**Tracked inspection robot with a camera that can be raised**

**Who needs it**
- Contractors who patrol substations, depots and pipe yards. They want visible and thermal pictures by radio, without sending a person.

**What it must do**
- Look out from at least 1,300 mm above the ground. Stowed, the whole robot is at most 900 mm high. The change takes 15 s at most, and the picture stays level with the robot.
- Look all round, and from 15° below to 80° above level.
- Carry 5 kg at the camera mount. Customers' own sensor heads fit there by four M5 bolts on a 116 mm square.
- Drive at 0.8 m/s, turn on the spot, and climb 25° with the camera stowed.
- Stop and hold on that slope when the radio link, the power or the emergency stop cuts out.
- Pass over 60 mm obstacles between the tracks, and come off 40 mm kerbs.
- Patrol for 3 hours on a charge.

**Limits**
- 1,200 mm long, 900 mm wide, 200 kg with payload.
- 48 V supply, 1,500 W of drive power.
- IP55, air up to 40 °C. Areas with explosive atmospheres are excluded.

**Care**
- A dead robot can be towed, and its camera lowered by hand.
- The battery can be exchanged without dismantling other equipment.

**Business**
- 60 a year, at a production cost of about €20,000 each.
- We machine, weld, print plastics, paint and assemble electronics. Nearby suppliers offer moulding, forging, casting, extrusion, pressing, rubber work, gear cutting and surface treatment.

**Design reasoning**

**What the slope and the turn ask**

I size the drive at the full 200 kg, or 1,962 N. On 25° the weight pulls back with 829 N. Rolling resistance, taken as 0.15, adds 267 N. A catalogue rubber track of 148 mm width and 50 mm pitch on eleven teeth has a drive radius of 87.5 mm, so each sprocket needs 1,096 × 0.0875 / 2 = 48 N m. Turning on the spot, with 0.7 friction over 494 mm of ground contact and the same rolling resistance, takes about 38 N m.

Two 750 W servo motors use exactly the permitted power. At 2.4 N m, 30:1 and 90% efficiency, each gives 65 N m at the sprocket, and I rate it at 60. A worm reducer at about 75% would give 54, and would waste the battery. At 3,000 rpm the sprocket turns at 100 rpm, which is 0.92 m/s.

The motors can't lie in line with the sprockets. The tub is 414 mm wide inside, and two 185 mm motors end to end would leave 44 mm for both reducers. So they lie lengthwise in the rear half, on right-angle hypoid reducers. Their spring brakes hold 4 × 30 = 120 N m a side, where the slope asks 36.

The sprocket overhangs its outer bearing by 42 mm, and the bearings are 32 mm apart. A peak torque of 150 N m pulls with 1.7 kN, so the outer 6206 sees 1.71 × 74 / 32 = 4.0 kN before track tension. Its static rating is about 11 kN. In the C45 shaft the worst section is the 25 mm end. Counting only the 21 mm circle inside its key seat, the peak gives 82 MPa.

**Keeping kerbs out of the picture**

Wheels fixed to the hull would be simpler, but every kerb would reach the camera. I put four wheels a side on swing arms, with one coil spring between each pair. A spring of 22 N/mm, pressed 12 mm, gives 264 N. Through levers of 60 and 69 mm that is 230 N at a wheel, so eight wheels carry 188 kg. A wheel drops 6 mm and rises 17 before it meets a polyurethane buffer.

One toothed disc, laser-cut from wear plate, serves as sprocket and idler. It is one part made four times, which helps the cost. A single jack screw a side tensions the track.

**A hull without dies**

The hull is a 420 mm tub between the tracks, with side boxes over them. At 60 a year I can't pay for press tools, so it is mild steel, laser-cut, bent and welded, 3 mm in the tub and 2 mm in the boxes. Aluminium would be lighter, but I don't expect the mass limit to demand it, and steel is cheaper. Deck, hatch and battery door sit on 3 mm foam. Spacer washers set a 2 mm gap, so the screws clamp on metal and the foam is squeezed by a third.

The battery is 48 V, 30 Ah: 1,440 Wh. Driving steadily on the flat takes roughly 350 W, and the electronics about 60, which gives 3.5 hours. The pack hangs on its own door in the floor.

**Lifting the eye**

A telescopic column is the obvious mast. But the deck is at 410 mm and the camera is 232 mm high, which leaves 258 mm for the stowed column under the 900 mm limit. It would need four stages or so. A folding mast lies along the deck and needs one driven joint, so I take a 57 × 2 mm steel tube with 780 mm between pivots.

To keep the camera level I could add a motor at the top, but its weight would hang at the far end. Two thin links make a parallelogram instead. Their pivots lie 66 mm ahead of the mast's and 37 mm below. Upright, the links work at a lever of 66 mm, and flat, at 37. With no drop between the pivots, the flat position would be a dead centre.

Lifting from flat, 5 kg and a 1.2 kg bracket ask 47 N m; the tube and links add 16. Even with the 5 kg on top of a 3 kg camera it is 86 N m. A worm gearmotor of 35 N m drives through 15 and 60 teeth and is rated at 130 N m on the mast. It turns the mast at 9°/s and holds it without power. A friction hub slips at 160 N m if the mast is struck. In the tube that is 35 MPa. The 20 mm shaft is the tight spot: in the 16.5 mm circle inside its key seat, lifting gives 98 MPa and slipping 181, near the shear yield of C45. That would be too little margin for a mast that could fall on someone, so this shaft is made of quenched and tempered 42CrMo4, which yields in shear above 400.

The mast gear sits under two vacuum-formed ABS covers. Sheet steel would need no form, but the radio antennas stand inside, clear of the steel hull, and must radiate through the covers.

**Looking round**

Pan and tilt use the same stepper, pinion and 140-tooth wheel. The motor's 0.14 N m through 7:1 holds about 0.9 N m at full current, and 0.3 at the third it gets at rest. Turning, I expect 0.7, less up to 0.2 for the pan seal, while the moves ask about 0.18. A slip ring spares the leads from twisting.

The head makes about 11 W. I cast its shell in aluminium to shed that; over some 0.06 m² it should run about 16 K above the air. The yoke has no heat to lose, so it is sintered nylon and needs no pattern. Steel sleeves take its screws' clamp.

**Wires, assembly and access**

The track motors' power and encoder cables drop behind the electronics plate to the motors below it, and most signal cables stay above the plate. The camera's lead leaves the tail, passes under the mast's tray and runs loosely up inside the tube. The mast's motor and sensors plug into sockets in the hatch, so the hull is wired and closed first.

The order is: weld and coat the hull; fit drives, axles and wheels; lift on the tracks with the idlers slid back; install the electronics; close deck and hatch; bolt on the bench-built mast base; fit mast, covers and camera; and screw in the battery door last.

Eyes in the tail guards take a tow rope. With the skirt off and four screws out, each sprocket disc turns free of its brake. On the 25° slope up to 829 N, if the tracks roll easily, would then drive the robot downhill, and a rope holds it only from above, so each robot is to come with a rigid A-shaped bar of 30 × 3 mm steel tube. Its legs are pinned to both eyes, and its tip to a braked vehicle, before the screws come out. A 5 mm key through the left cover turns the worm and lowers the mast.

**Against the brief**

- View height: met, 1,446 mm at the lower window. Stowed height: met, 789 mm. Raising time: met, 10 s at full speed, or 13 s if the last 3° are crept at 1°/s. Level picture: met by the links.
- View: met, one full turn, and 20° down to 90° up. Software limits the pan to that turn, though the slip ring would allow more. Visible and thermal cameras and the radio are in the model; picture quality and radio range are to be tested.
- Payload: met, 86 N m to lift against the drive's 130, even with the camera left on. Bolt pattern: met, four M5 holes on a 116 mm square.
- Speed: met, 0.92 m/s. Slope and turning: torque met; grip on wet ground is to be tested.
- Stop and hold: the brakes meet it, 120 N m against 36; grip on wet ground is to be tested.
- Obstacles: met. There are 89 mm under the door's screws, 72 with the wheels at their buffers and about 66 with those pressed. Outside the tracks, though, the skirts hang to 52 mm standing, and will strike first.
- Kerbs: to be tested. 200 kg falling 40 mm plus 23 mm of travel brings 124 J; I estimate that springs and buffers take 137.
- Endurance: to be tested.
- Length: met, 1,018 mm over sensors and guards. Width: met, 805 mm over the skirt bolts.
- Mass: budgeted at 160 kg, but I estimate nearer 180, or 185 with payload against 200; to be weighed. If it comes out over, deck and skirts must change to aluminium.
- Supply and power: met, 48 V and 1,500 W.
- IP55 and 40 °C air: to be tested.
- Lowering by hand: met, by the worm's key. Towing: open until the bar is drawn, and its tube, pins and the eyes are worked out for the pull on the slope. Battery exchange: missed as yet. No other equipment comes off, but the robot must stand on blocks and twelve screws come out. Loose blocks could let 180 kg down on someone's hands, and the last screw frees the pack, so the exchange needs stands that lock to the hull and a lifting table under the door. The tail's eyes could take two stands, but the nose has nothing to lock to. That hold is still to be worked out, and so is the way to raise the hull. Door and pack together are 170 mm high and the floor is at 100, so they pass out beneath it only once it has risen by 70 mm and the table's own height. The model below has none of this yet, nor the towing bar, and both hold up its release.
- Cost: not costed. Sheet steel, the shared disc, the bought track and the printed yoke serve it.

Three compromises remain. The mast must come off before the electronics hatch opens. On slopes over 15° the robot drives only with its mast folded. And the hull is meant to be weatherproof, not flameproof.

design.py (build123d, millimetres) builds the pieces and their assembly, and ends with product, the parts list, where each made piece names the folder of its shop programs. Part 1 of 5:

FILE: design.py
"""Tracked inspection robot with a folding parallelogram mast and a pan-tilt camera. The nose points to -y; the robot's left is +x."""

import functools
from math import acos, atan2, cos, degrees, dist, hypot, pi, radians, sin, sqrt, tan
from typing import NamedTuple

from build123d import *


# ---- Hull
HULL_L, HULL_W, TUB_W = 960, 720, 420
FLOOR_Z, SHELF_Z, DECK_Z = 100, 305, 410
TUB_T, BOX_T, DECK_T, HATCH_T = 3, 2, 2, 4
EDGE_BREAK = 0.3  # large sheet pieces are brushed on both faces before they are bent and coated
CHIN_RUN, CHIN_RISE = 27, 15  # the bevel under nose and tail
CREASE_Y, NOSE_SLOPE, DECK_BEND_R = 356, 21, 5
RIM_W, END_RIM_W = 28, 32
GASKET_T, GASKET_GAP = 3, 2  # washers in the foam set the gap, so the screws clamp on metal and the foam gives a third
LIMITERS = {6: (6.4, 12, GASKET_GAP), 8: (8.4, 16, GASKET_GAP)}
RIM_Z = DECK_Z - DECK_T - GASKET_GAP
SIDE_SCREW_X, SIDE_SCREW_Y = 346, (-300, -100, 100, 300)
END_SCREW_X, END_SCREW_RUN = (-346, -198, 0, 198, 346), 116  # the run is measured down the slope from the crease
HATCH_W, HATCH_L, HATCH_R = 400, 412, 30
HATCH_SCREW_INSET, HATCH_SCREW_PITCH = 166, 108
HATCH_OPENING = 290
HATCH_Z = DECK_Z + GASKET_GAP
REST_Y, REST_L, REST_W, REST_H, REST_T = -297, 180, 44, 21, 3
POST_X, REST_POST_D, REST_POST_H = 68, 36, 55
FRONT_POST_Y, REAR_POST_Y, MAST_POST_D = 90, 270, 30
MEMBER, MEMBER_T, MEMBER_Y = 40, 4, (REST_Y, HATCH_SCREW_INSET, REAR_POST_Y)
CLINCH_HOLE, CLINCH_BODY, STANDOFF_HOLE = {4: 5.4, 5: 6.4, 6: 8.7}, {4: (7.9, 2), 5: (8.7, 2), 6: (11, 4)}, 4.2
SONAR_X, SONAR_Z, SONAR_FACE, SONAR_SCREWS, SONAR_CASE = 294, 334, (58, 40, 6), (46, 30), (40, 22, 22)
STOP_AT, ISOLATOR_AT, CHARGE_AT, CAMERA_SOCKET_AT, FUSES_AT = (0, 322), (-90, 295), (90, 295), (182, 283), [(-45, 250), (45, 250)]  # x and z in the tail wall
GUARD_T, GUARD_REACH, GUARD_Z, TOW_EYE = 8, 50, (235, 335), (24, 296, 25)  # the eye: how far from the wall, its height and diameter
STITCH, STITCH_Z = (4, 14), (136, 169, 202, 235)  # leg and length of the welds down the inner frame's front edge
WELD_NUTS = {8: (14, 6.5, 10.5, 0.9), 10: (17, 8, 12.5, 1.15)}  # DIN 929: flats, height, the hole for its collar, and the collar's height
ANTENNAS, ANTENNA_L, ANTENNA_FLANGE = [(116, 90), (-116, 90)], 158, 4  # they stand on the hatch and rise inside the plastic covers, clear of the steel hull
DOOR_Y, DOOR_W, DOOR_T, DOOR_OPENING, DOOR_R, DOOR_SCREW_INSET, DOOR_SCREW_PITCH = -241, 396, 4, 336, 10, 184, 130  # the battery's door in the floor
DOOR_TOP = FLOOR_Z - GASKET_GAP

# ---- Tracks and running gear
TRACK_X, TRACK_W, TRACK_LINKS = 294, 148, 40
BAND_T, LUG_H, HORN_H, HORN_GAP, HORN_W = 10, 14, 14, 14, 12
LUG = [(14, 8), (20, 8), (27, 0), (36, 1), (43, 9), (44, 18), (55, 18), (56, 9), (69, -2), (69, -12), (61, -12), (51, -1), (44, -2), (36, -9), (23, -9), (14, 0)]
WINDOW_W, WINDOW_WAIST, WINDOW_L, WINDOW_RECESS, BRIDGE, LUG_FLANK = 16, 11, 22, (22, 32, 1.5), (22, 16, 3), 15
END_Y, END_Z, END_R, TEETH, TOOTH_H = 353, 175, 82.5, 11, 9
DISC_PLATE, DISC_T, DISC_BORE, DISC_PCD = 10, 9.5, 50, 76  # ground on both faces, as it spaces the idler's outer rings
WHEEL_R, WHEEL_W, WHEEL_GROOVE_R, WHEEL_GROOVE_W, WHEEL_DISH, WHEEL_BORE = 40, 84, 24, 44, (34, 12), 36
WHEEL_Z, ROLLER_Z = LUG_H + BAND_T + WHEEL_R, END_Z + END_R - WHEEL_R
BOGIE_Y, WHEEL_SPREAD, PIVOT_SPREAD, PIVOT_Z, ARM_DROOP, ARM_BUMP = 152, 95, 26, 120, 5, 13  # a wheel drops 6 and rises 17 to its buffer, which gives 6 more
ARM_X, ARM_T, BOSS_D, BOSS_SEAT_D, STUB_SEAT_D = 230, 10, 30, 28, 18
ARM_STOP_R, ARM_STOP_ANGLE, STOP_ROD_D, STOP_ROD_END, JAW_PLAY = 48, 8, 16, 12, 3
BUFFER_BORE, BUFFER_D, BUFFER_L = 15.5, 32, 30  # it is stretched 3% over the stop rod
SPRING_RISE, SPRING_D, SPRING_WIRE, SPRING_COILS, SPRING_FITTED, SPRING_FREE = 60, 38, 5, 8, 106, 118  # 22 N/mm: as fitted it bears a wheel's share of the weight
FRAME_T, INNER_X, OUTER_X = 5, TUB_W / 2, 363  # the inboard faces of the two frame plates
FRAME_SPAN = OUTER_X - INNER_X - FRAME_T
AXLE_D, AXLE_PILOT_D, AXLE_PILOT_L, COLLAR_D = 20, 16, 4, 26
PIVOT_BUSH = (20, 23, 21.5, 30, 1.5)  # ISO 3547: bore, outside, length, flange, its thickness
SKIRT_BOLT_Y, SKIRT_BOLT_Z, SPRING_WASHER = 243, 178, (10.2, 18.1, 2.2)
SKIRT_X, SKIRT_T, SKIRT_TOP, SKIRT_LIP = 392, 3, 268, 17
SKIRT = [(356, 262), (410, 240, 45), (410, 155, 45), (255, 52, 30)]  # y, z and corner radius, from the top down
IDLER_HALF, DRUM_HALF, IDLER_TRAVEL = 28, 42, (7, 35)  # forward and back; slid back, the idler leaves 64 mm of slack to lift the track off
IDLER_HEAD, IDLER_ENTRY, KEEPER_T, KEEPER_H, KEEPER_PLAY = (30, 3), 40, 6, 66, 1  # the axle's head goes in so far ahead of its place, and slides back behind the keeper, with play for the bent fork's width
FRAME_FRONT, NOSE_H = (325, 141), 48  # y and lower end of the outer frame's front edge; a nose runs on from it to the idler's axle
FORK_GAP, FORK_T, FORK_W, FORK_REACH, FORK_BEND_R, SLIDE = 88, 8, 45, 95, 10, 32
JACK_L, JACK_LUG, JACK_LUG_Y, COUPLING_L, JACK_NUT_H = 220, (20, 25), -60, 30, 8.4
FIT, PRESS = 0.02, 0.02  # how far under size a shaft is turned, and a pressed ring's seat (N7)
DRIVE_PRESS = 0.01  # the drive bearings' inner rings turn under the track's pull: the shaft is ground so far over size (k6), and the housing bored as far under (K7)
B6004, B6206, B6805 = (20, 27, 42, 12), (30, 40.3, 62, 16), (25, 28.8, 37, 7)  # bore, inner ring, outside, width

# ---- Track drive
REDUCER_W, REDUCER_OFFSET, REDUCER_FACE, REDUCER_BORE, REDUCER_PCD, REDUCER_RATIO = 92, 50, 80, 25, 100, 30
REDUCER_X = TUB_W / 2 - TUB_T - REDUCER_W / 2
MOTOR_SQUARE, MOTOR_L, MOTOR_PILOT, MOTOR_PCD, MOTOR_SHAFT = 80, 185, 70, 90, 19
HOUSING_X, HOUSING_L, HOUSING_D, HOUSING_FLANGE_D, HOUSING_FLANGE_T = TUB_W / 2 - TUB_T, 61, 74, 118, 10
DRIVE_BEARING_X, SEAL = (212, 244), (40, 62, 7)
HUB_X, HUB_L, HUB_FLANGE_D, HUB_FLANGE_T = 260, 43, 96, 12
SHAFT_X = 120
END_WASHER, HUB_WASHER = (10.5, 40, 6), (10.5, 60, 6)  # they bridge the idler's slot and the hub's bore under the bolts' full force
REDUCER_KEY, HUB_KEY = (8, 7, 56, 164), (8, 7, 28, 285)  # DIN 6885 A: width, height, length, and x of its middle

# ---- Battery and electronics
BATTERY, BATTERY_Y, STRAP_W, STRAP_PITCH, STRAP_FOOT, STUD_X, STUD_L = (260, 290, 160), -255, 30, 170, 34, 150, 16
STRAP_PAD, STRAP_GAP = (240, STRAP_W, 3), 2
PANEL, PANEL_BOSS, PANEL_SCREWS = (480, 344, 3), (5, 12, 8), (456, 260)
PANEL_Z = SHELF_Z + BOX_T + PANEL_BOSS[2]
UNITS = {  # middle, case, and the pitch of its screws; the fuse holder lies lengthwise on the battery's door, and the others on the plate
    "Track driver": ((0, 95), (190, 130, 50), (206, 100)), "Contactor": ((-165, 125), (44, 56, 54), (60, 0)),
    "Fuse holder": ((-150, BATTERY_Y), (56, 26, 26), (72, 0)), "Terminal block": ((-160, -5), (80, 32, 28), (96, 0)),
    "Mast converter": ((-160, -85), (74, 74, 32), (90, 0)), "Logic converter": ((165, 95), (60, 74, 32), (76, 0)),
    "Computer": ((155, -90), (100, 110, 42), (116, 0)), "Radio": ((160, 2), (90, 50, 26), (106, 0))}
NETWORK_PORTS, NETWORK_PORT = {"Computer": -70, "Radio": -12}, (4, 16, 14)  # y of the RJ45 sockets, on the cases' outboard ends
BOARD, BOARD_AT, BOARD_RISE = (150, 100, 1.6), (-5, -70), 12
BOARD_HOLES = [(x, y) for x in (-70, 0, 70) for y in (-45, 45)]
BOARD_PLUGS = {"supply": (-55, -40), "right sonar": (-25, -42), "left sonar": (25, -42), "computer": (50, -42), "contactor": (-66, 25), "stop": (-54, 42), "brakes": (-36, 42), "driver": (-17, 42),
               "torque off": (-1, 35), "limits": (17, 42), "angle": (35, 42), "mast motor": (55, 40)}

# ---- Mast base
TRAY_W, TRAY_Y, TRAY_Z, TRAY_T, TRAY_LIP = 288, (24, 482), 436, 4, 20
TRAY_TOP = TRAY_Z + TRAY_T
RIB_X, RIB_Y, RIB_T, RIB_H = 42, (70, 440), 5, 16
COVER_X, COVER_Y, COVER_H, COVER_T = (41, 148), (25, 470), 153, 2.5
COVER_LEAN = (1.5, 2.5, 3.5, 15)  # inner, outer, front and rear wall
COVER_R = (9, 35, 18, 6)  # inner, outer, front and rear edges
COVER_FLANGE_X, COVER_FLANGE_LAP, COVER_SCREW_X, COVER_SCREW_Y, COVER_GAP_Y = 18, 12, 29, (50, 156, 446), (268, 424)
COVER_RELIEF, COVER_SLIT = 3, (5, 12)  # the walls stand off the tray, so that the flange seats and rain runs out; a slit parts the front wall from the flange
MAST_Y, MAST_Z, MAST_L, MAST_LEAN, MAST_FOLD = 379, 505, 780, 4, 85.1
MAST_BACK = 90 - MAST_FOLD  # a quarter turn up from the rest
MAST_OVERRUN, MAST_STOP, FOOT_HEEL = 1.3, 20, 52  # so many degrees past its range, the foot's heel meets a bar on the tray
MAST_D, MAST_WALL, MAST_OVER = 57, 2, 15
FOOT_W, FOOT_D, FOOT_H, FOOT_SCREW_AT = 64, 54, 53, 83
SPIGOT_L, FOOT_WAY_Z, FOOT_WAY_D = 90, 34, 18  # the spigot is bonded into the tube with epoxy
LINK_OFFSET, LINK_T, LINK_W, LINK_OVER, LINK_TIE_D = (-66, -37), 10, 16, 9, 14
LINK_BUSH, HEAD_BUSH, PINION_BUSH = (8, 10, 9.5, 15, 1), (10, 12, 9, 18, 1), (14, 16, 12, 22, 1)  # ISO 3547
CHEEK_X, CHEEK_T, CHEEK_Y, CHEEK_UP, CHEEK_SCREW_Y = 48, 16, (-97, 62), 42, (-35, 42)
CHEEK_OUT = CHEEK_X + CHEEK_T
LIFT_MODULE, LIFT_TEETH, LIFT_SHIFT, LIFT_FACE = 2, (15, 60), 0.3, 20
SLIP_D, SLIP_SLEEVE, SLIP_FLANGE, SLIP_L, SLIP_NUT = 68, 44, 10, 47, 12  # the slip hub
LIFT_CENTRES = LIFT_MODULE * sum(LIFT_TEETH) / 2
GEARBOX_X, GEARBOX_W, GEARBOX_HALF, WORM_Z = 86, 52, 39, -36
HAND_KEY, HAND_BOSS, HAND_HOLE = 5, (20, 12), 10  # a long hexagon key, put through the left cover's back, turns the worm: 47 turns raise a dead robot's mast
GEARBOX_BOLTS = [(y, z) for y in (-12, 8) for z in (31, -53)]  # from the output, clear of worm and wheel
CRANK_R, CRANK_T, CRANK_W, CRANK_ANGLE = 55, 10, 24, 33  # the angle rises from +y
GAS_X, GAS_FOOT, GAS_EYE_T, GAS_COLLAR, GAS_TUBE_L = -85, (130, 478), 8, 6, 165
MAST_SHAFT_X, MARKER = (-80, 116), (12, 8)
FOOT_KEY, WHEEL_KEY, CRANK_KEY, PINION_KEY = (6, 6, 56, 0), (6, 6, 40, 88), (6, 6, 10, -70), (5, 5)
MAST_KEY_SEATS = [FOOT_KEY, WHEEL_KEY, (*CRANK_KEY[:2], CRANK_KEY[2] + CRANK_KEY[0], CRANK_KEY[3])]  # the crank's key has square ends, and bears over its whole length
SENSOR_X, LIMIT_SIZE, LIMIT_AT = 95, (26, 12, 12), 36
BASE_SOCKETS, GROMMET_Y = [(112, 62), (-112, 62)], 456

# ---- Head bracket
HEAD_Y, HEAD_Z = MAST_Y - MAST_L * sin(radians(MAST_LEAN)), MAST_Z + MAST_L * cos(radians(MAST_LEAN))
HEAD_GAP, HEAD_T, PLATE_RISE = 66, 3, 37
PIVOT_FACE = HEAD_GAP / 2 - HEAD_BUSH[4] - 0.2  # of bosses and links, under the bushes' flanges
LINK_X = PIVOT_FACE - LINK_T / 2
HEAD_CHEEK = [(-80, PLATE_RISE), (-80, -45, 3), (2, -45, 3), (75, -3, 3), (75, PLATE_RISE)]
PLATE, PLATE_R, CAMERA_BOLTS, LEAD_D = 166, 16, 116, 6.5
GLAND_R, GLAND_ANGLE = 52, 102  # from the pan axis, outside the pan wheel

# ---- Camera; heights are from the top of the camera plate
PAN_POSE = 9
CAMERA_FOOT_T, CAMERA_BASE_D, CAMERA_BASE_H, CAMERA_WALL = 4, 148, 31, 8
BASE_DECK, BASE_HUB, BASE_HUB_D, BASE_LIP, PAN_SEAL = (22, 26), (20, 42), 44, (11, 4.5), (132, 140, 4)
YOKE_R, YOKE_GAP, YOKE_CROWN, YOKE_CROWN_R, YOKE_SEAM_X, YOKE_SEAM_Z = 72, 91, 80, 130, 54, 88
ARM_COVER_RIM = 46.5  # half the cover's width: its rim ends square, 1 thick
YOKE_CHAMFER, VENT_Z, VENT_D, VENT_BOSS_D = 6, 39.6, 5, 10
YOKE_SLEEVE, YOKE_SLEEVE_FLANGE, SLEEVE_HOLE = (3.2, 5, 11), (8, 1), 5.3  # steel sleeves, set in epoxy, take the screws' clamp off the nylon
DUCT_W, DUCT_Z, DUCT_WALL = 8, (67, 72), 2.5  # shuts the head's harness in, from the spindle to the arm
TILT_Z, HEAD_R, HEAD_W, SHELL_T, FACE_Y, FACE_T = 158, 74, 88, 3, -41, 6
HEAD_RIBS, HEAD_RIB_R, HEAD_RIB_GROOVE = 60, (47, 63), (2.5, 1.2)
HEAD_WALL, TILT_STOP_R, TILT_STOPS, TILT_GROOVE, TILT_PEG = 4, 28, (-25, 95), (5, 2), (4, 12)
ARM_SCREWS = [(s * y, z) for s in (1, -1) for y, z in ((41, 96), (41, 126), (41, 156), (32, 184))]
LENS, THERMAL, LAMP, LIGHT_SENSOR_Z = (11, 48), (-37, 34), (14.5, 46, 17), 55  # height and diameter; the lamps' x first
FINE_MODULE, FINE_TEETH, FINE_FACE = 0.5, (20, 140), 6
FINE_CENTRES = FINE_MODULE * sum(FINE_TEETH) / 2
STEPPER, STEPPER_L, STEPPER_PILOT, STEPPER_SCREWS, STEPPER_SHAFT = 35, 28, 22, 26, (5, 14)  # NEMA 14
FINE_PCD, FINE_BORE, FINE_WHEEL_BORE, SPINDLE_TOP, SPINDLE_PCD, AXLE_PCD = 19, 13, 10, 48, 33, 40
HOME_R, HOME_ANGLE, HOME_SENSOR, MAGNET = 28, 150, (4, 3, 1.5), (6, FINE_FACE)
TILT_MOTOR_X, TILT_MOTOR_ANGLE, TILT_WHEEL_X, MESH_TRAVEL = 19.5, -70, 26.5, 0.8
ZOOM, ENCODER, ENCODER_Y, CARRIER_W, CARRIER_Z, CARRIER_END = (42, 80, 46), (40, 10, 40), 49, 40, (-19, -12), 56
CARRIER_RELIEF = 0.6  # the face seats on its rim alone: its shelf ends so far short of the shell's pad, in thermal gap filler
DOME_BOARD_R, DOME_BOARD_END, DOME_BOARD_Z, DOME_BOARD_HOLES = (25, 64), 16, 36, [(-56, -9), (56, -9), (0, -58)]
DOME_BOARD_PLUGS = {"supply": (53, 8), "data": (37, 11), "video": (39, 2), "pan": (-40, -6), "slip ring": (41, -19), "home": (-24, -23)}
BASE_TURN, GUIDE_ANGLE, WAY_D = 45, 78, 10  # the base is turned on its foot, so that the pan motor stands beside the gland; the slip ring's leads rise at the guide's end
GUIDE, GUIDE_CHANNEL, GUIDE_EAR = (42, 15, 6), (9, 4), (28, 11.5, 3)  # reach, width and height; an ear's place and thickness
STEM_D, STEM_FLATS, STEM_FLOAT = 7, 5, (1, 0.4)  # the slip ring's stem, and its play along and across the guide's fork

PITCH = {3: 0.5, 4: 0.7, 5: 0.8, 6: 1, 8: 1.25, 10: 1.5, 12: 1.5, 16: 1.5}
CLEAR = {3: 3.4, 4: 4.5, 5: 5.5, 6: 6.6, 8: 9, 10: 11}
X, Y, Z = Vector(1, 0, 0), Vector(0, 1, 0), Vector(0, 0, 1)
SIDES = (1, -1)
CUT = Mode.SUBTRACT
ON_BASE = (Align.CENTER, Align.CENTER, Align.MIN)


# ======== Features that many pieces share

class Drilled(NamedTuple):
    """A machined hole. kind: "plain", "tap", "ream" or "flat" (a counterbore); a blind tapped hole is drilled three pitches deeper than its thread."""
    at: tuple
    along: Vector
    d: float
    depth: float
    kind: str = "plain"
    blind: bool = False


def polar(r, angle):
    return r * cos(radians(angle)), r * sin(radians(angle))


def turned(p, angle):
    """A point (u, v), turned about the origin."""
    return polar(hypot(*p), degrees(atan2(p[1], p[0])) + angle)


def ring_of(pcd, count, start=0):
    return [polar(pcd / 2, start + 360 * k / count) for k in range(count)]


def corners(a, b):
    """The corners of a rectangle about the origin; two points if b is 0."""
    return [(i * a / 2, j * b / 2) for i in SIDES for j in (SIDES if b else (0,))]


def mirrored(points):
    """An outline from its right half."""
    return [*points, *((-p[0], *p[1:]) for p in reversed(points))]


def outline(points, plane=Plane.XY):
    """A sketch through (u, v) or (u, v, corner radius)."""
    with BuildSketch(plane) as sketch:
        with BuildLine():
            Polyline(*(p[:2] for p in points), close=True)
        make_face()
        for u, v, r in (p for p in points if len(p) == 3):
            fillet(sketch.vertices().sort_by_distance((u, v, 0))[0], r)
    return sketch.sketch


def bent(points, t, r, plane):
    """The section of a bent sheet: one face runs through the points, the metal lies to their left, and r is the inside radius."""
    ways = [(Vector(*b) - Vector(*a)).normalized() for a, b in zip(points, points[1:])]
    near, far = [], []
    for k, p in enumerate(points):
        a, b = ways[max(k - 1, 0)], ways[min(k, len(ways) - 1)]
        q = Vector(*p) + Z.cross(a + b) * (t / (1 + a.dot(b)))
        turn = a.cross(b).Z
        near.append((*p, r + t * (turn > 0)) if abs(turn) > 1e-6 else p)
        far.append((q.X, q.Y, r + t * (turn < 0)) if abs(turn) > 1e-6 else (q.X, q.Y))
    return outline(near + far[::-1], plane)


def break_edges(part, t, size):
    """Chamfers the outline of a sheet piece, t thick, on both faces; size 0 leaves it as the laser cuts it."""
    normals = {}
    for face in part.faces():
        for edge in face.outer_wire().edges():
            normals.setdefault(edge, []).append(face.normal_at(edge @ 0.5))
    if size:
        chamfer([edge for edge, (a, b) in normals.items() if abs(a.dot(b)) < 0.01 and abs(edge.length - t) > 0.01], size)


def spin(profile, mode=Mode.ADD):
    """Revolves (r, z) points about z."""
    revolve(outline(profile, Plane.XZ), Axis.Z, mode=mode)


def rod(at, along, d, length, mode=Mode.ADD):
    with Locations(Plane(origin=at, z_dir=along)):
        Cylinder(d / 2, length, align=ON_BASE, mode=mode)


def block(x, y, z, mode=Mode.ADD):
    with Locations((sum(x) / 2, sum(y) / 2, sum(z) / 2)):
        Box(*(abs(b - a) for a, b in (x, y, z)), mode=mode)


def drill(holes):
    for h in holes:
        rod(h.at, h.along, h.d, h.depth, CUT)
        if h.blind and h.kind == "tap":
            rod(h.at, h.along, h.d - PITCH[h.d], h.depth + 3 * PITCH[h.d], CUT)


def pierce(plane, points, d, depth):
    """Round holes at points of a plane, so deep to both sides of it."""
    with Locations(*(plane.location * Pos(*p) for p in points)):
        Cylinder(d / 2, 2 * depth, mode=CUT)


def key_seat(key, shaft_d, z):
    """A DIN 6885 A key seat on the +x side of a shaft along z."""
    w, h, length, _ = key
    with BuildSketch(Plane.YZ.offset(shaft_d / 2 - (h + 1) / 2)) as seat:
        with Locations((0, z)):
            SlotOverall(length, w, rotation=90)
    extrude(seat.sketch, h, mode=CUT)


def keyway_top(bore, h):
    """From the axis to the floor of a DIN 6885 keyway."""
    return bore / 2 + (h - 1) / 2 + 0.3


def keyway(bore, w, h, z):
    block((0, keyway_top(bore, h)), (-w / 2, w / 2), z, CUT)


def gear(module, teeth, shift=0.0):
    """A 20 degree spur gear with a tooth on +x; each flank is the arc through three points of its involute."""
    pitch, alpha = module * teeth / 2, radians(20)
    base, root, tip = pitch * cos(alpha), pitch - module * (1.25 - shift), pitch + module * (1 + shift)
    involute = lambda a: tan(a) - a
    half = lambda r: degrees((pi / 2 + 2 * shift * tan(alpha) - 0.05) / teeth + involute(alpha) - involute(acos(min(base / r, 1))))
    low, step, edges = max(root, base), 360 / teeth, []
    for a in (k * step for k in range(teeth)):
        for s in SIDES:
            edges.append(Edge.make_three_point_arc(*(polar(r, a + s * half(r)) for r in (low, (low + tip) / 2, tip))))
            if low > root:
                edges.append(Edge.make_line(polar(root, a + s * half(low)), polar(low, a + s * half(low))))
        edges += [Edge.make_line(polar(tip, a - half(tip)), polar(tip, a + half(tip))), Edge.make_line(polar(root, a + half(low)), polar(root, a + step - half(low)))]
    return Face(Wire.combine(edges)[0])


def tube_profile(bore, d, length, c=0.5):
    return [(bore / 2, c), (bore / 2 + c, 0), (d / 2 - c, 0), (d / 2, c), (d / 2, length - c), (d / 2 - c, length), (bore / 2 + c, length), (bore / 2, length - c)]


def make_sleeve(bore, d, length, c=0.5):
    with BuildPart() as part:
        spin(tube_profile(bore, d, length, c))
    return part.part


def clip_groove(d, z, groove_d, width):
    """Profile points of a circlip groove that starts at z."""
    return [(d / 2, z), (groove_d / 2, z), (groove_d / 2, z + width), (d / 2, z + width)]


# ======== Standard parts

def make_screw(standard, d, length, washer=None):
    """ISO 4762, 7380, 4017 or 10642, or a tapping screw; washer: the diameter and thickness of a captive one."""
    seat, r = washer[1] if washer else 0, d / 2
    with BuildPart() as part:
        lead = 0.8 * d if standard == "TAPPING" else min(0.6, 0.12 * d)
        spin([(0, 0), (r, 0), (r, seat - length + lead), (0.3 if standard == "TAPPING" else r - lead, seat - length), (0, seat - length)])
        if washer:
            Cylinder(washer[0] / 2, seat, align=ON_BASE)
        if standard == "ISO4017":
            flats, high = {8: (13, 5.3), 10: (16, 6.4)}[d]
            with BuildSketch(Plane.XY.offset(seat)):
                RegularPolygon(flats / 2, 6, major_radius=False)
            extrude(amount=high)
            spin([(flats / 2, seat + high), (flats, seat + high), (flats, seat + high - 0.3 * flats)], CUT)
            return part.part
        if standard == "ISO4762":
            head, high = {3: 5.5, 4: 7, 5: 8.5, 6: 10, 8: 13}[d] / 2, d
            spin([(0, 0), (head, 0), (head, 0.9 * high), (head - 0.1 * high, high), (0, high)])
        elif standard == "ISO10642":
            head, high = 1.12 * d, 0
            spin([(0, 0), (head, 0), (r, r - head), (0, r - head)])
        else:
            head, high = {2.2: (2.1, 1.8), 2.9: (2.75, 2.4), 3: (2.85, 1.65), 4: (3.8, 2.2), 5: (4.75, 2.75), 6: (5.25, 3.3)}[d]
            with BuildSketch(Plane.XZ.shift_origin((0, 0, seat))):
                with BuildLine():
                    Polyline((0.42 * head, high), (0, high), (0, 0), (head, 0), (head, 0.15 * high))
                    RadiusArc((0.42 * head, high), (head, 0.15 * high), 1.3 * head)
                make_face()
            revolve(axis=Axis.Z)
        with BuildSketch(Plane.XY.offset(seat + high)):
            RegularPolygon((0.39 if standard == "ISO4762" else 0.31) * d, 6, major_radius=False)
        extrude(amount=-0.42 * d, mode=CUT)
    return part.part


def make_nut(d, flats, high, collar=0.0):
    with BuildPart() as part:
        with BuildSketch():
            RegularPolygon(flats / 2, 6, major_radius=False)
        extrude(amount=high)
        if collar:
            rod((0, 0, high), Z, 0.94 * flats, collar)
        rod((0, 0, 0), Z, d, high + collar, CUT)
    return part.part


def make_weld_nut(d):
    """DIN 929; its collar points to -z."""
    flats, high, hole, collar = WELD_NUTS[d]
    with BuildPart() as part:
        add(make_nut(d, flats, high))
        spin([(d / 2, 0), (d / 2, -collar), (hole / 2 - 0.05, -collar), (hole / 2 - 0.05, 0)])
    return part.part


def make_spring_washer():
    """DIN 127, pressed flat."""
    with BuildPart() as part:
        add(make_ring(*SPRING_WASHER))
        block((0, SPRING_WASHER[1]), (-0.5, 0.5), (0, SPRING_WASHER[2]), CUT)
    return part.part


def make_ring(bore, d, length):
    """A washer, shim, seal, standoff or bearing ring."""
    with BuildPart() as part:
        with BuildSketch():
            Circle(d / 2)
            Circle(bore / 2, mode=CUT)
        extrude(amount=length)
    return part.part


def make_inner_ring(bearing):
    return make_ring(bearing[0], bearing[1], bearing[3])


def make_outer_ring(bearing):
    _, race, d, width = bearing
    with BuildPart() as part:
        spin([(race / 2 + 0.1, 0.3), (d / 2 - 2, 0.3), (d / 2 - 2, 0), (d / 2 - 0.3, 0), (d / 2, 0.3), (d / 2, width - 0.3), (d / 2 - 0.3, width), (d / 2 - 2, width), (d / 2 - 2, width - 0.3), (race / 2 + 0.1, width - 0.3)])
    return part.part


def make_bush(bush):
    """A flanged plain bush: the flange stands on z = 0, and the sleeve points to -z."""
    bore, d, length, flange, t = bush
    with BuildPart() as part:
        spin([(bore / 2, t), (flange / 2, t), (flange / 2, 0), (d / 2, 0), (d / 2, t - length), (bore / 2, t - length)])
    return part.part


def make_clinch_nut(d):
    shank, (body, high) = CLINCH_HOLE[d], CLINCH_BODY[d]
    with BuildPart() as part:
        spin([(d / 2, -0.9), (shank / 2, -0.9), (shank / 2, 0), (body / 2, 0), (body / 2, high), (d / 2, high)])
    return part.part


def make_pin(d, length):
    with BuildPart() as part:
        Cylinder(d / 2, length, align=ON_BASE)
    return part.part


def make_threaded_rod(d, length):
    with BuildPart() as part:
        spin([(0, 0), (d / 2, 0), (d / 2, 0.6 - length), (d / 2 - 0.6, -length), (0, -length)])
    return part.part


def make_slab(size):
    with BuildPart() as part:
        Box(*size, align=ON_BASE)
    return part.part


def make_key(key, form="A"):
    """DIN 6885, with round (A) or square (B) ends: its floor on x = 0, its length along z."""
    w, h, length, _ = key
    with BuildPart() as part:
        with BuildSketch(Plane.YZ):
            if form == "A":
                SlotOverall(length, w, rotation=90)
            else:
                Rectangle(w, length)
        extrude(amount=h)
    return part.part


def make_circlip():
    """DIN 471, 20 x 1.2."""
    with BuildPart() as part:
        with BuildSketch():
            with Locations((-0.6, 0)):
                Circle(11.6)
            with Locations((11, 0)):
                RectangleRounded(5, 10, 1.5)
            Circle(9.5, mode=CUT)
            with Locations((11, 0)):
                Rectangle(8, 2, mode=CUT)
        extrude(amount=1.2)
    return part.part


def make_e_clip(groove, d, t):
    with BuildPart() as part:
        with BuildSketch():
            Circle(d / 2)
            Circle(groove / 2, mode=CUT)
            Polygon((0, -0.42 * groove), (d, -0.42 * groove), (d, 0.42 * groove), (0, 0.42 * groove), align=None, mode=CUT)
        extrude(amount=t)
    return part.part


def make_gland():
    """M12 x 1.5."""
    with BuildPart() as part:
        spin([(LEAD_D / 2, -8), (6, -8), (6, 5.5), (8.4, 5.5), (8.4, 16), (6, 22), (LEAD_D / 2, 22)])
        with BuildSketch():
            RegularPolygon(7.5, 6, major_radius=False)
            Circle(LEAD_D / 2, mode=CUT)
        extrude(amount=3.5)
    return part.part


def make_socket():
    """An M12 socket for a wall's M16 x 1.5 hole; the wall's face is z = 0."""
    with BuildPart() as part:
        spin([(0, -10), (8, -10), (8, 0), (6, 0), (6, 16), (0, 16)])
        with BuildSketch():
            RegularPolygon(9.5, 6, major_radius=False)
        extrude(amount=4)
    return part.part


PLUG_L, PLUG_ELBOW, PLUG_LEG = 56, 33, 42


def make_plug(angled=False):
    """An M12 plug as it sits on its socket, from the wall's face; an angled one's cable leaves along -y."""
    with BuildPart() as part:
        spin([(6, 7), (9.5, 7), (9.5, 24), (0, 24), (0, 16), (6, 16)])
        if angled:
            block((-9, 9), (-9, 9), (24, PLUG_ELBOW + 9))
            rod((0, 0, PLUG_ELBOW), -Y, 17, PLUG_LEG)
        else:
            spin([(0, 24), (9.5, 24), (9.5, 36), (8, 38), (8, PLUG_L - 6), (6, PLUG_L), (0, PLUG_L)])
    return part.part


# ======== Hull, deck and rest

def slope_point(run, drop=0.0):
    """y and z on the tail's slope, so far down from the crease and so far under the deck's top."""
    a = radians(NOSE_SLOPE)
    return CREASE_Y + run * cos(a) - drop * sin(a), DECK_Z - run * sin(a) - drop * cos(a)


def slope_z(y, drop):
    return DECK_Z - drop / cos(radians(NOSE_SLOPE)) - (y - CREASE_Y) * tan(radians(NOSE_SLOPE))


def on_slope(end, run, drop):
    """The plane of a slope, at the tail (1) or the nose (-1)."""
    y, z = slope_point(run, drop)
    return Plane(origin=(0, end * y, z), x_dir=X, z_dir=(0, end * sin(radians(NOSE_SLOPE)), cos(radians(NOSE_SLOPE))))


def deck_line(drop, end_y):
    """The deck's section, so far under its top, from the tail to the nose."""
    knee = CREASE_Y - drop * tan(radians(NOSE_SLOPE / 2))
    return mirrored([(end_y, slope_z(end_y, drop)), (knee, DECK_Z - drop)])


RIM_DROP = DECK_Z - RIM_Z
SIDE_SCREWS = [(s * SIDE_SCREW_X, y) for s in SIDES for y in SIDE_SCREW_Y]
HATCH_SCREWS = [p for s in SIDES for k in (-1, 0, 1) for p in ((s * HATCH_SCREW_INSET, k * HATCH_SCREW_PITCH), (k * HATCH_SCREW_PITCH, s * HATCH_SCREW_INSET))]
MEMBER_SCREWS, LID_SCREWS = ([p for p in HATCH_SCREWS if (p[1] == MEMBER_Y[1]) == rear] for rear in (True, False))  # the hatch's rear row goes into a cross member
DECK_BOLTS = {6: [(s * POST_X, REST_Y) for s in SIDES], 8: [(s * POST_X, REAR_POST_Y) for s in SIDES]}
FRONT_POSTS = [(s * POST_X, FRONT_POST_Y) for s in SIDES]
DOOR_SCREWS = [(x, DOOR_Y + y) for s in SIDES for k in (-1, 0, 1) for x, y in ((s * DOOR_SCREW_INSET, k * DOOR_SCREW_PITCH), (k * DOOR_SCREW_PITCH, s * DOOR_SCREW_INSET))]
SONAR_HOLES = [(s * SONAR_X + u, SONAR_Z + v) for s in SIDES for u, v in corners(*SONAR_SCREWS)]
BELLY_HOLES = [Drilled((x, -HULL_L / 2, z), Y, 3, TUB_T, "tap") for x, z in SONAR_HOLES]
PANEL_HOLES = [(STOP_AT, 22.5), (ISOLATOR_AT, 22.5), (CHARGE_AT, 20.5), (CAMERA_SOCKET_AT, 16.5), *((at, 16.5) for at in FUSES_AT)]


def make_belly(edge=EDGE_BREAK):
    """The floor, with the battery's opening, and both T-shaped end walls with their rims."""
    end = HULL_L / 2
    rim_y = end - END_RIM_W * cos(radians(NOSE_SLOPE))
    half = [(end - CHIN_RUN, FLOOR_Z), (end, FLOOR_Z + CHIN_RISE), (end, slope_z(end, RIM_DROP)), (rim_y, slope_z(rim_y, RIM_DROP))]
    with BuildPart() as part:
        extrude(bent([(-y, z) for y, z in half[::-1]] + half, TUB_T, TUB_T, Plane.YZ), HULL_W / 2, both=True)
        for s in SIDES:
            block((s * TUB_W / 2, s * HULL_W), (-HULL_L, HULL_L), (0, SHELF_Z), CUT)
        break_edges(part, TUB_T, edge)
        for s in SIDES:
            pierce(on_slope(s, END_SCREW_RUN, RIM_DROP), [(x, 0) for x in END_SCREW_X], CLINCH_HOLE[6], TUB_T + 0.5)
            with BuildSketch(Plane.XZ.offset(end)):
                with Locations((s * SONAR_X, SONAR_Z)):
                    RectangleRounded(SONAR_CASE[0] + 0.6, SONAR_CASE[1] + 0.6, 4)
            extrude(amount=-TUB_T, mode=CUT)
        for at, d in PANEL_HOLES:
            pierce(Plane.XZ.offset(-end), [at], d, TUB_T)
        with BuildSketch(Plane.XY.offset(FLOOR_Z)):
            with Locations((0, DOOR_Y)):
                RectangleRounded(DOOR_OPENING, DOOR_OPENING, DOOR_R)
        extrude(amount=TUB_T, mode=CUT)
        pierce(Plane.XY.offset(FLOOR_Z), DOOR_SCREWS, CLINCH_HOLE[6], TUB_T)
        drill(BELLY_HOLES)
    return part.part


def make_tail_guard():
    """In line with a tub wall, it stands out past the tail's switches and plug, and is the towing eye."""
    (low, high), (out, z, d) = GUARD_Z, TOW_EYE
    with BuildPart() as part:
        extrude(outline([(0, low), (GUARD_REACH, low + 35, 20), (GUARD_REACH, high - 8, 20), (0, high)], Plane.YZ), GUARD_T / 2, both=True)
        pierce(Plane.YZ, [(out, z)], d, GUARD_T)
    return part.part


def make_stitch():
    """A fillet weld in the corner of +x and +y."""
    leg, length = STITCH
    with BuildPart() as part:
        extrude(outline([(0, 0), (leg, 0), (0.7 * leg, 0.7 * leg, 0.7 * leg), (0, leg)]), length / 2, both=True)
    return part.part


def make_side_box():
    """The shelf over a track, its outer wall and its rims; the same piece on both sides."""
    out, end, r = HULL_W / 2, HULL_L / 2 - TUB_T, 2 * BOX_T
    slope_l = (HULL_L / 2 - CREASE_Y) / cos(radians(NOSE_SLOPE)) - END_RIM_W - 2
    nose = [(end, SHELF_Z + r), (end, slope_z(end, RIM_DROP + r)), deck_line(RIM_DROP + r, end)[1]]
    rim = [(out, -r - 2), (out, 0), (out - RIM_W, 0)]
    with BuildPart() as part:
        extrude(bent([(TUB_W / 2 - TUB_T, SHELF_Z), (out, SHELF_Z), (out, SHELF_Z + r + 2)], BOX_T, BOX_T, Plane.XZ), end, both=True)
        extrude(outline(mirrored(nose), Plane.YZ.offset(out)), BOX_T, dir=-X)
        extrude(bent(rim, BOX_T, BOX_T, Plane.XZ.shift_origin((0, 0, RIM_Z))), CREASE_Y - 3, both=True)
        for s in SIDES:
            top = on_slope(s, slope_l / 2 + 1, RIM_DROP)
            extrude(bent(rim, BOX_T, BOX_T, Plane(top.origin, X, -top.y_dir)), slope_l / 2 - 1, both=True)
        pierce(Plane.XY.offset(RIM_Z), [(SIDE_SCREW_X, y) for y in SIDE_SCREW_Y], CLINCH_HOLE[6], BOX_T)
    return part.part


ARMS = [(end * BOGIE_Y + way * PIVOT_SPREAD, way) for end in (-1, 1) for way in (-1, 1)]  # y of each pivot, and the way that its arm points
ARM_WHEEL = (WHEEL_SPREAD - PIVOT_SPREAD, WHEEL_Z - PIVOT_Z)
PIVOTS = [(y, PIVOT_Z) for y, _ in ARMS]
SKIRT_BOLTS = [(s * SKIRT_BOLT_Y, SKIRT_BOLT_Z) for s in (-1, 1)]
STOP_RODS = [(y + way * polar(ARM_STOP_R, ARM_STOP_ANGLE)[0], PIVOT_Z + polar(ARM_STOP_R, ARM_STOP_ANGLE)[1]) for y, way in ARMS]
FRAME_AXLES, JACK_AT = [*PIVOTS, (0, ROLLER_Z)], (JACK_LUG_Y, END_Z)
FRAME_BOLTS = [*FRAME_AXLES, JACK_AT]
HOUSING_BOLTS = [(END_Y + u, END_Z + v) for u, v in ring_of(REDUCER_PCD, 4, 45)]


def make_tub_wall():
    end, knee = HULL_L / 2 - TUB_T, TUB_T * tan(atan2(CHIN_RISE, CHIN_RUN) / 2)
    chin_z = FLOOR_Z + CHIN_RISE + TUB_T * tan(atan2(CHIN_RUN, CHIN_RISE) / 2)
    with BuildPart() as part:
        extrude(outline(mirrored([(end, SHELF_Z), (end, chin_z, TUB_T + 1), (HULL_L / 2 - CHIN_RUN - knee, FLOOR_Z + TUB_T, TUB_T + 1)]), Plane.YZ), TUB_T, dir=X)
        pierce(Plane.YZ, FRAME_BOLTS, CLEAR[10], TUB_T)
        pierce(Plane.YZ, HOUSING_BOLTS + STOP_RODS, CLEAR[8], TUB_T)
        pierce(Plane.YZ, [(END_Y, END_Z)], HOUSING_D + 0.4, TUB_T)
    return part.part


MEMBER_L = HULL_W - 2 * RIM_W


def make_member(screws, hole):
    """A bent angle whose web runs on under the rims to the side walls."""
    half, reach = MEMBER / 2, HULL_W / 2 - BOX_T
    with BuildPart() as part:
        extrude(bent([(half, -MEMBER), (half, 0), (-half, 0)], MEMBER_T, MEMBER_T, Plane.YZ), MEMBER_L / 2, both=True)
        block((-reach, reach), (half - MEMBER_T, half), (-MEMBER, -3.5 * MEMBER_T))
        pierce(Plane.XY, [(x, 0) for x, _ in screws], hole, MEMBER_T)
    return part.part


def make_cross_member():
    """One hole pattern serves rest and hatch."""
    return make_member(DECK_BOLTS[6] + MEMBER_SCREWS, CLINCH_HOLE[6])


def make_post_member():
    """Carries the weld nuts of the mast's rear posts."""
    return make_member(DECK_BOLTS[8], WELD_NUTS[8][2])


def deck_holes(for_m6, for_m8):
    for s in SIDES:
        pierce(on_slope(s, END_SCREW_RUN, 0), [(x, 0) for x in END_SCREW_X], for_m6, 6)
    pierce(Plane.XY.offset(DECK_Z), SIDE_SCREWS + DECK_BOLTS[6] + MEMBER_SCREWS, for_m6, 6)
    pierce(Plane.XY.offset(DECK_Z), DECK_BOLTS[8], for_m8, 6)


def make_deck(edge=EDGE_BREAK):
    with BuildPart() as part:
        extrude(bent(deck_line(0, HULL_L / 2), DECK_T, DECK_BEND_R, Plane.YZ), HULL_W / 2, both=True)
        break_edges(part, DECK_T, edge)
        with BuildSketch(Plane.XY.offset(DECK_Z)):
            RectangleRounded(HATCH_OPENING, HATCH_OPENING, HATCH_R)
        extrude(amount=-DECK_T, mode=CUT)
        pierce(Plane.XY.offset(DECK_Z), LID_SCREWS, CLINCH_HOLE[6], DECK_T)
        deck_holes(CLEAR[8], CLEAR[8])
    return part.part


def make_deck_gasket():
    """Foam on the rims and cross members, drawn as cut."""
    bars, run = [-CREASE_Y, *(y + s * MEMBER / 2 for y in MEMBER_Y for s in (-1, 1)), CREASE_Y], END_SCREW_RUN - 12
    with BuildPart() as part:
        extrude(bent(deck_line(RIM_DROP - GASKET_T, HULL_L / 2 - 3), GASKET_T, DECK_BEND_R - GASKET_GAP, Plane.YZ), HULL_W / 2 - 3, both=True)
        for y in zip(bars[::2], bars[1::2]):
            block((-MEMBER_L / 2, MEMBER_L / 2), y, (SHELF_Z, DECK_Z), CUT)
        with Locations(*(on_slope(end, run / 2 - 5, RIM_DROP) for end in SIDES)):
            Box(MEMBER_L, run + 10, 4 * GASKET_T, mode=CUT)
        deck_holes(LIMITERS[6][1], LIMITERS[8][1])
    return part.part


HATCH_HOLES = [Drilled((x, y, HATCH_T), -Z, 16, HATCH_T, "tap") for x, y in BASE_SOCKETS]


def make_hatch(edge=EDGE_BREAK):
    with BuildPart() as part:
        with BuildSketch():
            RectangleRounded(HATCH_W, HATCH_L, HATCH_R)
        extrude(amount=HATCH_T)
        break_edges(part, HATCH_T, edge)
        pierce(Plane.XY, HATCH_SCREWS, CLEAR[6], HATCH_T)
        pierce(Plane.XY, FRONT_POSTS, WELD_NUTS[8][2], HATCH_T)
        pierce(Plane.XY, ANTENNAS, 12.5, HATCH_T)
        drill(HATCH_HOLES)
    return part.part

def make_hatch_gasket():
    with BuildPart() as part:
        with BuildSketch():
            RectangleRounded(HATCH_W - 40, HATCH_W - 40, HATCH_R)
            RectangleRounded(HATCH_OPENING + 10, HATCH_OPENING + 10, HATCH_R, mode=CUT)
        extrude(amount=GASKET_T)
        pierce(Plane.XY, HATCH_SCREWS, LIMITERS[6][1], GASKET_T)
    return part.part


REST_SECTION = [(-REST_W / 2, 0), (-REST_W / 2, -REST_H), (REST_T - REST_W / 2, -REST_H), (REST_T - REST_W / 2, -REST_T), (REST_W / 2, -REST_T), (REST_W / 2, 0),
                *(p for y in (16, 9, -9, -16) for p in ((y + 1.5, 0), (y, -0.5), (y - 1.5, 0)))]
REST_HOLES = [Drilled((s * POST_X, 0, 0), -Z, CLEAR[6], REST_T) for s in SIDES]


def make_rest_bar():
    """A ribbed aluminium angle, on which the folded links lie."""
    with BuildPart() as part:
        extrude(outline(REST_SECTION, Plane.YZ), REST_L / 2, both=True)
        drill(REST_HOLES)
    return part.part


def make_sonar():
    """Two transducers in a flanged case; it looks along +z."""
    w, h, t = SONAR_FACE
    with BuildPart() as part:
        with BuildSketch():
            RectangleRounded(w, h, 2)
        extrude(amount=t)
        with BuildSketch(Plane.XY.offset(t)):
            SlotOverall(w - 6, 26)
        extrude(amount=2, taper=20)
        with BuildSketch():
            RectangleRounded(*SONAR_CASE[:2], 4)
        extrude(amount=-SONAR_CASE[2])
        with BuildSketch(Plane.XY.offset(t + 2)):
            with Locations(*corners(23, 0)):
                Circle(9.5)
                Circle(7.5, mode=CUT)
        extrude(amount=-1, mode=CUT)
        pierce(Plane.XY, corners(*SONAR_SCREWS), CLEAR[3], t)
        pierce(Plane.XY.offset(t), corners(*SONAR_SCREWS), 6, 3)
    return part.part


# ======== Tracks and running gear

def track_path():
    """The track's inner face: its four wheels as (y, z, radius, angle at which it arrives, angle at which it leaves), from the idler on."""
    wheel_y = BOGIE_Y + WHEEL_SPREAD
    span = hypot(END_Y - wheel_y, END_Z - WHEEL_Z)
    ramp = degrees(atan2(END_Z - WHEEL_Z, END_Y - wheel_y) + acos((END_R - WHEEL_R) / span)) - 90
    return [(-END_Y, END_Z, END_R, 90, 270 - ramp), (-wheel_y, WHEEL_Z, WHEEL_R, 270 - ramp, 270), (wheel_y, WHEEL_Z, WHEEL_R, 270, 270 + ramp), (END_Y, END_Z, END_R, 270 + ramp, 450)]


def track_line(out):
    """A closed line so far outside the track's inner face."""
    rim = lambda w, a: Vector(w[0], w[1]) + Vector(*polar(w[2] + out, a))
    wheels, edges = track_path(), []
    for w, after in zip(wheels, wheels[1:] + wheels[:1]):
        edges += [Edge.make_three_point_arc(rim(w, w[3]), rim(w, (w[3] + w[4]) / 2), rim(w, w[4])), Edge.make_line(rim(w, w[4]), rim(after, after[3]))]
    return Wire(edges)


def track_places(phase):
    """A place on the cord line at each pitch: x across, y along, z outward. Phase 0 is between two windows, at the very front."""
    cord = track_line(BAND_T / 2)
    start = (END_R + BAND_T / 2) * pi / 2 / cord.length
    places = []
    for k in range(TRACK_LINKS):
        u = (start + (k + phase) / TRACK_LINKS) % 1
        p, way = cord.position_at(u), cord.tangent_at(u)
        places.append(Plane(origin=(0, p.X, p.Y), x_dir=X, z_dir=(0, way.Y, -way.X)))
    return places


def tooth_angle(end):
    """The angle from +y at which a tooth of the idler (-1) or sprocket (1) stands in a window."""
    window = max(track_places(0.5), key=lambda p: end * p.origin.Y).origin
    return degrees(atan2(window.Z - END_Z, window.Y - end * END_Y))


def make_track():
    """Rubber track 148 x 50 x 40, with zigzag lugs outside, guide horns inside and a row of waisted windows for the teeth, between raised bridges."""
    with BuildPart() as window:
        extrude(outline(mirrored([(WINDOW_W / 2, -WINDOW_L / 2), (WINDOW_WAIST / 2, 0), (WINDOW_W / 2, WINDOW_L / 2)])), BAND_T, both=True)
        with Locations((0, 0, BAND_T / 2 - WINDOW_RECESS[2])):
            Box(*WINDOW_RECESS[:2], BAND_T, align=ON_BASE)
    with BuildPart() as link:
        with Locations((0, 0, BAND_T / 2)):
            Box(*BRIDGE[:2], 2 * BRIDGE[2])
        for s in SIDES:
            extrude(outline([(s * u, -s * v) for u, v in LUG], Plane.XY.offset(BAND_T / 2 + LUG_H)), LUG_H + 3.5, dir=-Z, taper=-LUG_FLANK)
            extrude(outline(mirrored([(9, -2), (4, -BAND_T / 2 - HORN_H)]), Plane.YZ.offset(s * HORN_GAP / 2)), HORN_W, dir=s * X)
    with BuildPart() as part:
        with BuildSketch(Plane.YZ):
            add(Face(track_line(BAND_T), [track_line(0)]))
        extrude(amount=TRACK_W / 2, both=True)
        with Locations(*track_places(0)):
            add(link.part)
        with Locations(*track_places(0.5)):
            add(window.part, mode=CUT)
        split(bisect_by=Plane.XY.offset(-0.001))
    return part.part


INNER_FRAME_END = HULL_L / 2 - 6


def idler_slot(ahead, width):
    """From so far ahead of the idler's place to the back of its travel."""
    with BuildSketch(Plane.YZ) as sketch:
        with Locations((-END_Y + (IDLER_TRAVEL[1] - ahead) / 2, END_Z)):
            SlotCenterToCenter(ahead + IDLER_TRAVEL[1], width)
    return sketch.sketch


def frame_windows(windows):
    """Each as (from y, to y, from z, to z)."""
    with BuildSketch(Plane.YZ) as sketch:
        for y0, y1, z0, z1 in windows:
            with Locations(((y0 + y1) / 2, (z0 + z1) / 2)):
                RectangleRounded(y1 - y0, z1 - z0, 16)
    return sketch.sketch


def make_inner_frame(edge=EDGE_BREAK):
    """The doubler on the tub's side that carries the running gear. At the sprocket it rises to the shelf"""
    end, top = INNER_FRAME_END, 260
    with BuildPart() as part:
        extrude(outline([(200, top, 20), (245, SHELF_Z), (end, SHELF_Z), *mirrored([(end, 124, 6), (end - 30, FLOOR_Z + 6, 6)]), (-end, top - 12, 6), (10 - end, top, 6)], Plane.YZ), FRAME_T, dir=X)
        break_edges(part, FRAME_T, edge)
        extrude(frame_windows([(-280, -90, 148, 244), (-40, 40, 122, 190), (55, 275, 148, 244)]), FRAME_T, dir=X, mode=CUT)
        extrude(idler_slot(IDLER_ENTRY, IDLER_HEAD[0] + 2), FRAME_T, dir=X, mode=CUT)
        pierce(Plane.YZ, FRAME_AXLES, AXLE_PILOT_D + 0.2, FRAME_T)
        pierce(Plane.YZ, [JACK_AT], CLEAR[10], FRAME_T)
        pierce(Plane.YZ, STOP_RODS, STOP_ROD_END + 0.2, FRAME_T)
        pierce(Plane.YZ, HOUSING_BOLTS, CLEAR[8], FRAME_T)
        pierce(Plane.YZ, [(END_Y, END_Z)], HOUSING_D + 0.4, FRAME_T)
    return part.part


def make_idler_keeper():
    """A fork welded on the inner frame: the idler's axle bears in its slot, and is held both ways by the head and collar beside it."""
    front, rear, low, high = -END_Y - IDLER_TRAVEL[0] - IDLER_HEAD[0] / 2, -END_Y + IDLER_TRAVEL[1] + IDLER_HEAD[0] - 4, END_Z - KEEPER_H / 2, END_Z + KEEPER_H / 2
    with BuildPart() as part:
        extrude(outline([(front, low, 6), (rear, low, 20), (rear, high, 20), (front, high, 6)], Plane.YZ), KEEPER_T, dir=X)
        extrude(idler_slot(IDLER_ENTRY, AXLE_D + 0.4), KEEPER_T, dir=X, mode=CUT)
        chamfer([e for e in part.edges().filter_by(Axis.X).group_by(Axis.Y)[0] if abs(e.center().Z - END_Z) < AXLE_D], 2)
    return part.part


def make_outer_frame():
    """The track's horns pass over its top edge, and a spanner reaches the jack's nuts through its front window."""
    nose, top, (front, chin), low, high = -END_Y - IDLER_TRAVEL[0] - AXLE_D / 2 - 7, 240, FRAME_FRONT, END_Z - NOSE_H / 2, END_Z + NOSE_H / 2
    with BuildPart() as part:
        extrude(outline([(nose, high, 10), (nose, low, 10), (-front, low, 5), (-front, chin, 5), (-245, 100, 20), (245, 100, 20), (265, 160, 20), (265, top, 20), (-front, top, 14), (-front, high, 5)], Plane.YZ), FRAME_T, dir=X)
        extrude(frame_windows([(-220, -80, 142, 222), (-42, 42, 120, 192), (58, 220, 142, 222)]), FRAME_T, dir=X, mode=CUT)
        extrude(idler_slot(IDLER_TRAVEL[0], AXLE_D + 0.4), FRAME_T, dir=X, mode=CUT)
        pierce(Plane.YZ, FRAME_BOLTS, CLEAR[10], FRAME_T)
        pierce(Plane.YZ, SKIRT_BOLTS, WELD_NUTS[10][2], FRAME_T)
        pierce(Plane.YZ, STOP_RODS, CLEAR[8], FRAME_T)
    return part.part


def make_skirt(edge=EDGE_BREAK):
    """Its outer face lies on x = 0; the same piece on both sides."""
    with BuildPart() as part:
        extrude(outline(mirrored(SKIRT), Plane.YZ), SKIRT_T, dir=-X)
        extrude(bent([(0, SKIRT[0][1] - 2), (0, SKIRT_TOP), (-SKIRT_LIP, SKIRT_TOP)], SKIRT_T, SKIRT_T, Plane.XZ), SKIRT[0][0], both=True)
        break_edges(part, SKIRT_T, edge)
        pierce(Plane.YZ, SKIRT_BOLTS, CLEAR[10], SKIRT_T)
    return part.part


SKIRT_SPACER = (CLEAR[10], AXLE_D, SKIRT_X - SKIRT_T - OUTER_X - FRAME_T)
AXLE_HOLES = [Drilled((0, 0, -AXLE_PILOT_L), Z, 10, 20, "tap", True), Drilled((0, 0, FRAME_SPAN), -Z, 10, 20, "tap", True)]
AXLE_FOOT = [(0, -AXLE_PILOT_L), (AXLE_PILOT_D / 2 - 0.5, -AXLE_PILOT_L), (AXLE_PILOT_D / 2, 0.5 - AXLE_PILOT_L), (AXLE_PILOT_D / 2, 0)]
WHEEL_X = TRACK_X - WHEEL_W / 2
WHEEL_SEAT_X, WHEEL_SPAN = WHEEL_X + WHEEL_DISH[1], WHEEL_W - 2 * WHEEL_DISH[1]  # where a wheel's bearings begin, and the width over both
CIRCLIP_GROOVE = (19, 1.3)


def make_frame_axle():
    """A swing arm's pivot, which also ties the two frame plates together."""
    r = AXLE_D / 2 - 0.025
    with BuildPart() as part:
        spin([*AXLE_FOOT, (r - 0.5, 0), (r, 0.5), (r, FRAME_SPAN - 1), (r - 1, FRAME_SPAN), (0, FRAME_SPAN)])
        drill(AXLE_HOLES)
    return part.part


def make_roller_axle():
    d, seat = AXLE_D - FIT, WHEEL_SEAT_X - INNER_X - FRAME_T
    with BuildPart() as part:
        spin([*AXLE_FOOT, (COLLAR_D / 2 - 0.5, 0), (COLLAR_D / 2, 0.5), (COLLAR_D / 2, seat), (d / 2, seat), *clip_groove(d, seat + WHEEL_SPAN, *CIRCLIP_GROOVE), (d / 2, FRAME_SPAN - 1), (d / 2 - 1, FRAME_SPAN), (0, FRAME_SPAN)])
        drill(AXLE_HOLES)
    return part.part


STOP_ROD_HOLES = [Drilled((0, 0, -AXLE_PILOT_L), Z, 8, 18, "tap", True), Drilled((0, 0, FRAME_SPAN), -Z, 8, 18, "tap", True)]


def make_stop_rod():
    """Carries the buffer that ends an arm's swing both ways. It is bolted to the hull before the arms go on, and then to the outer frame."""
    r, end = STOP_ROD_D / 2, STOP_ROD_END / 2
    with BuildPart() as part:
        spin([(0, -AXLE_PILOT_L), (end - 0.5, -AXLE_PILOT_L), (end, 0.5 - AXLE_PILOT_L), (end, 0), (r, 0), (r, FRAME_SPAN - 1), (r - 1, FRAME_SPAN), (0, FRAME_SPAN)])
        drill(STOP_ROD_HOLES)
    return part.part


SPRING_SEAT = SPRING_FITTED / 2 - PIVOT_SPREAD


def make_bogie_spring():
    return make_ring(SPRING_D - 2 * SPRING_WIRE, SPRING_D, SPRING_FITTED)
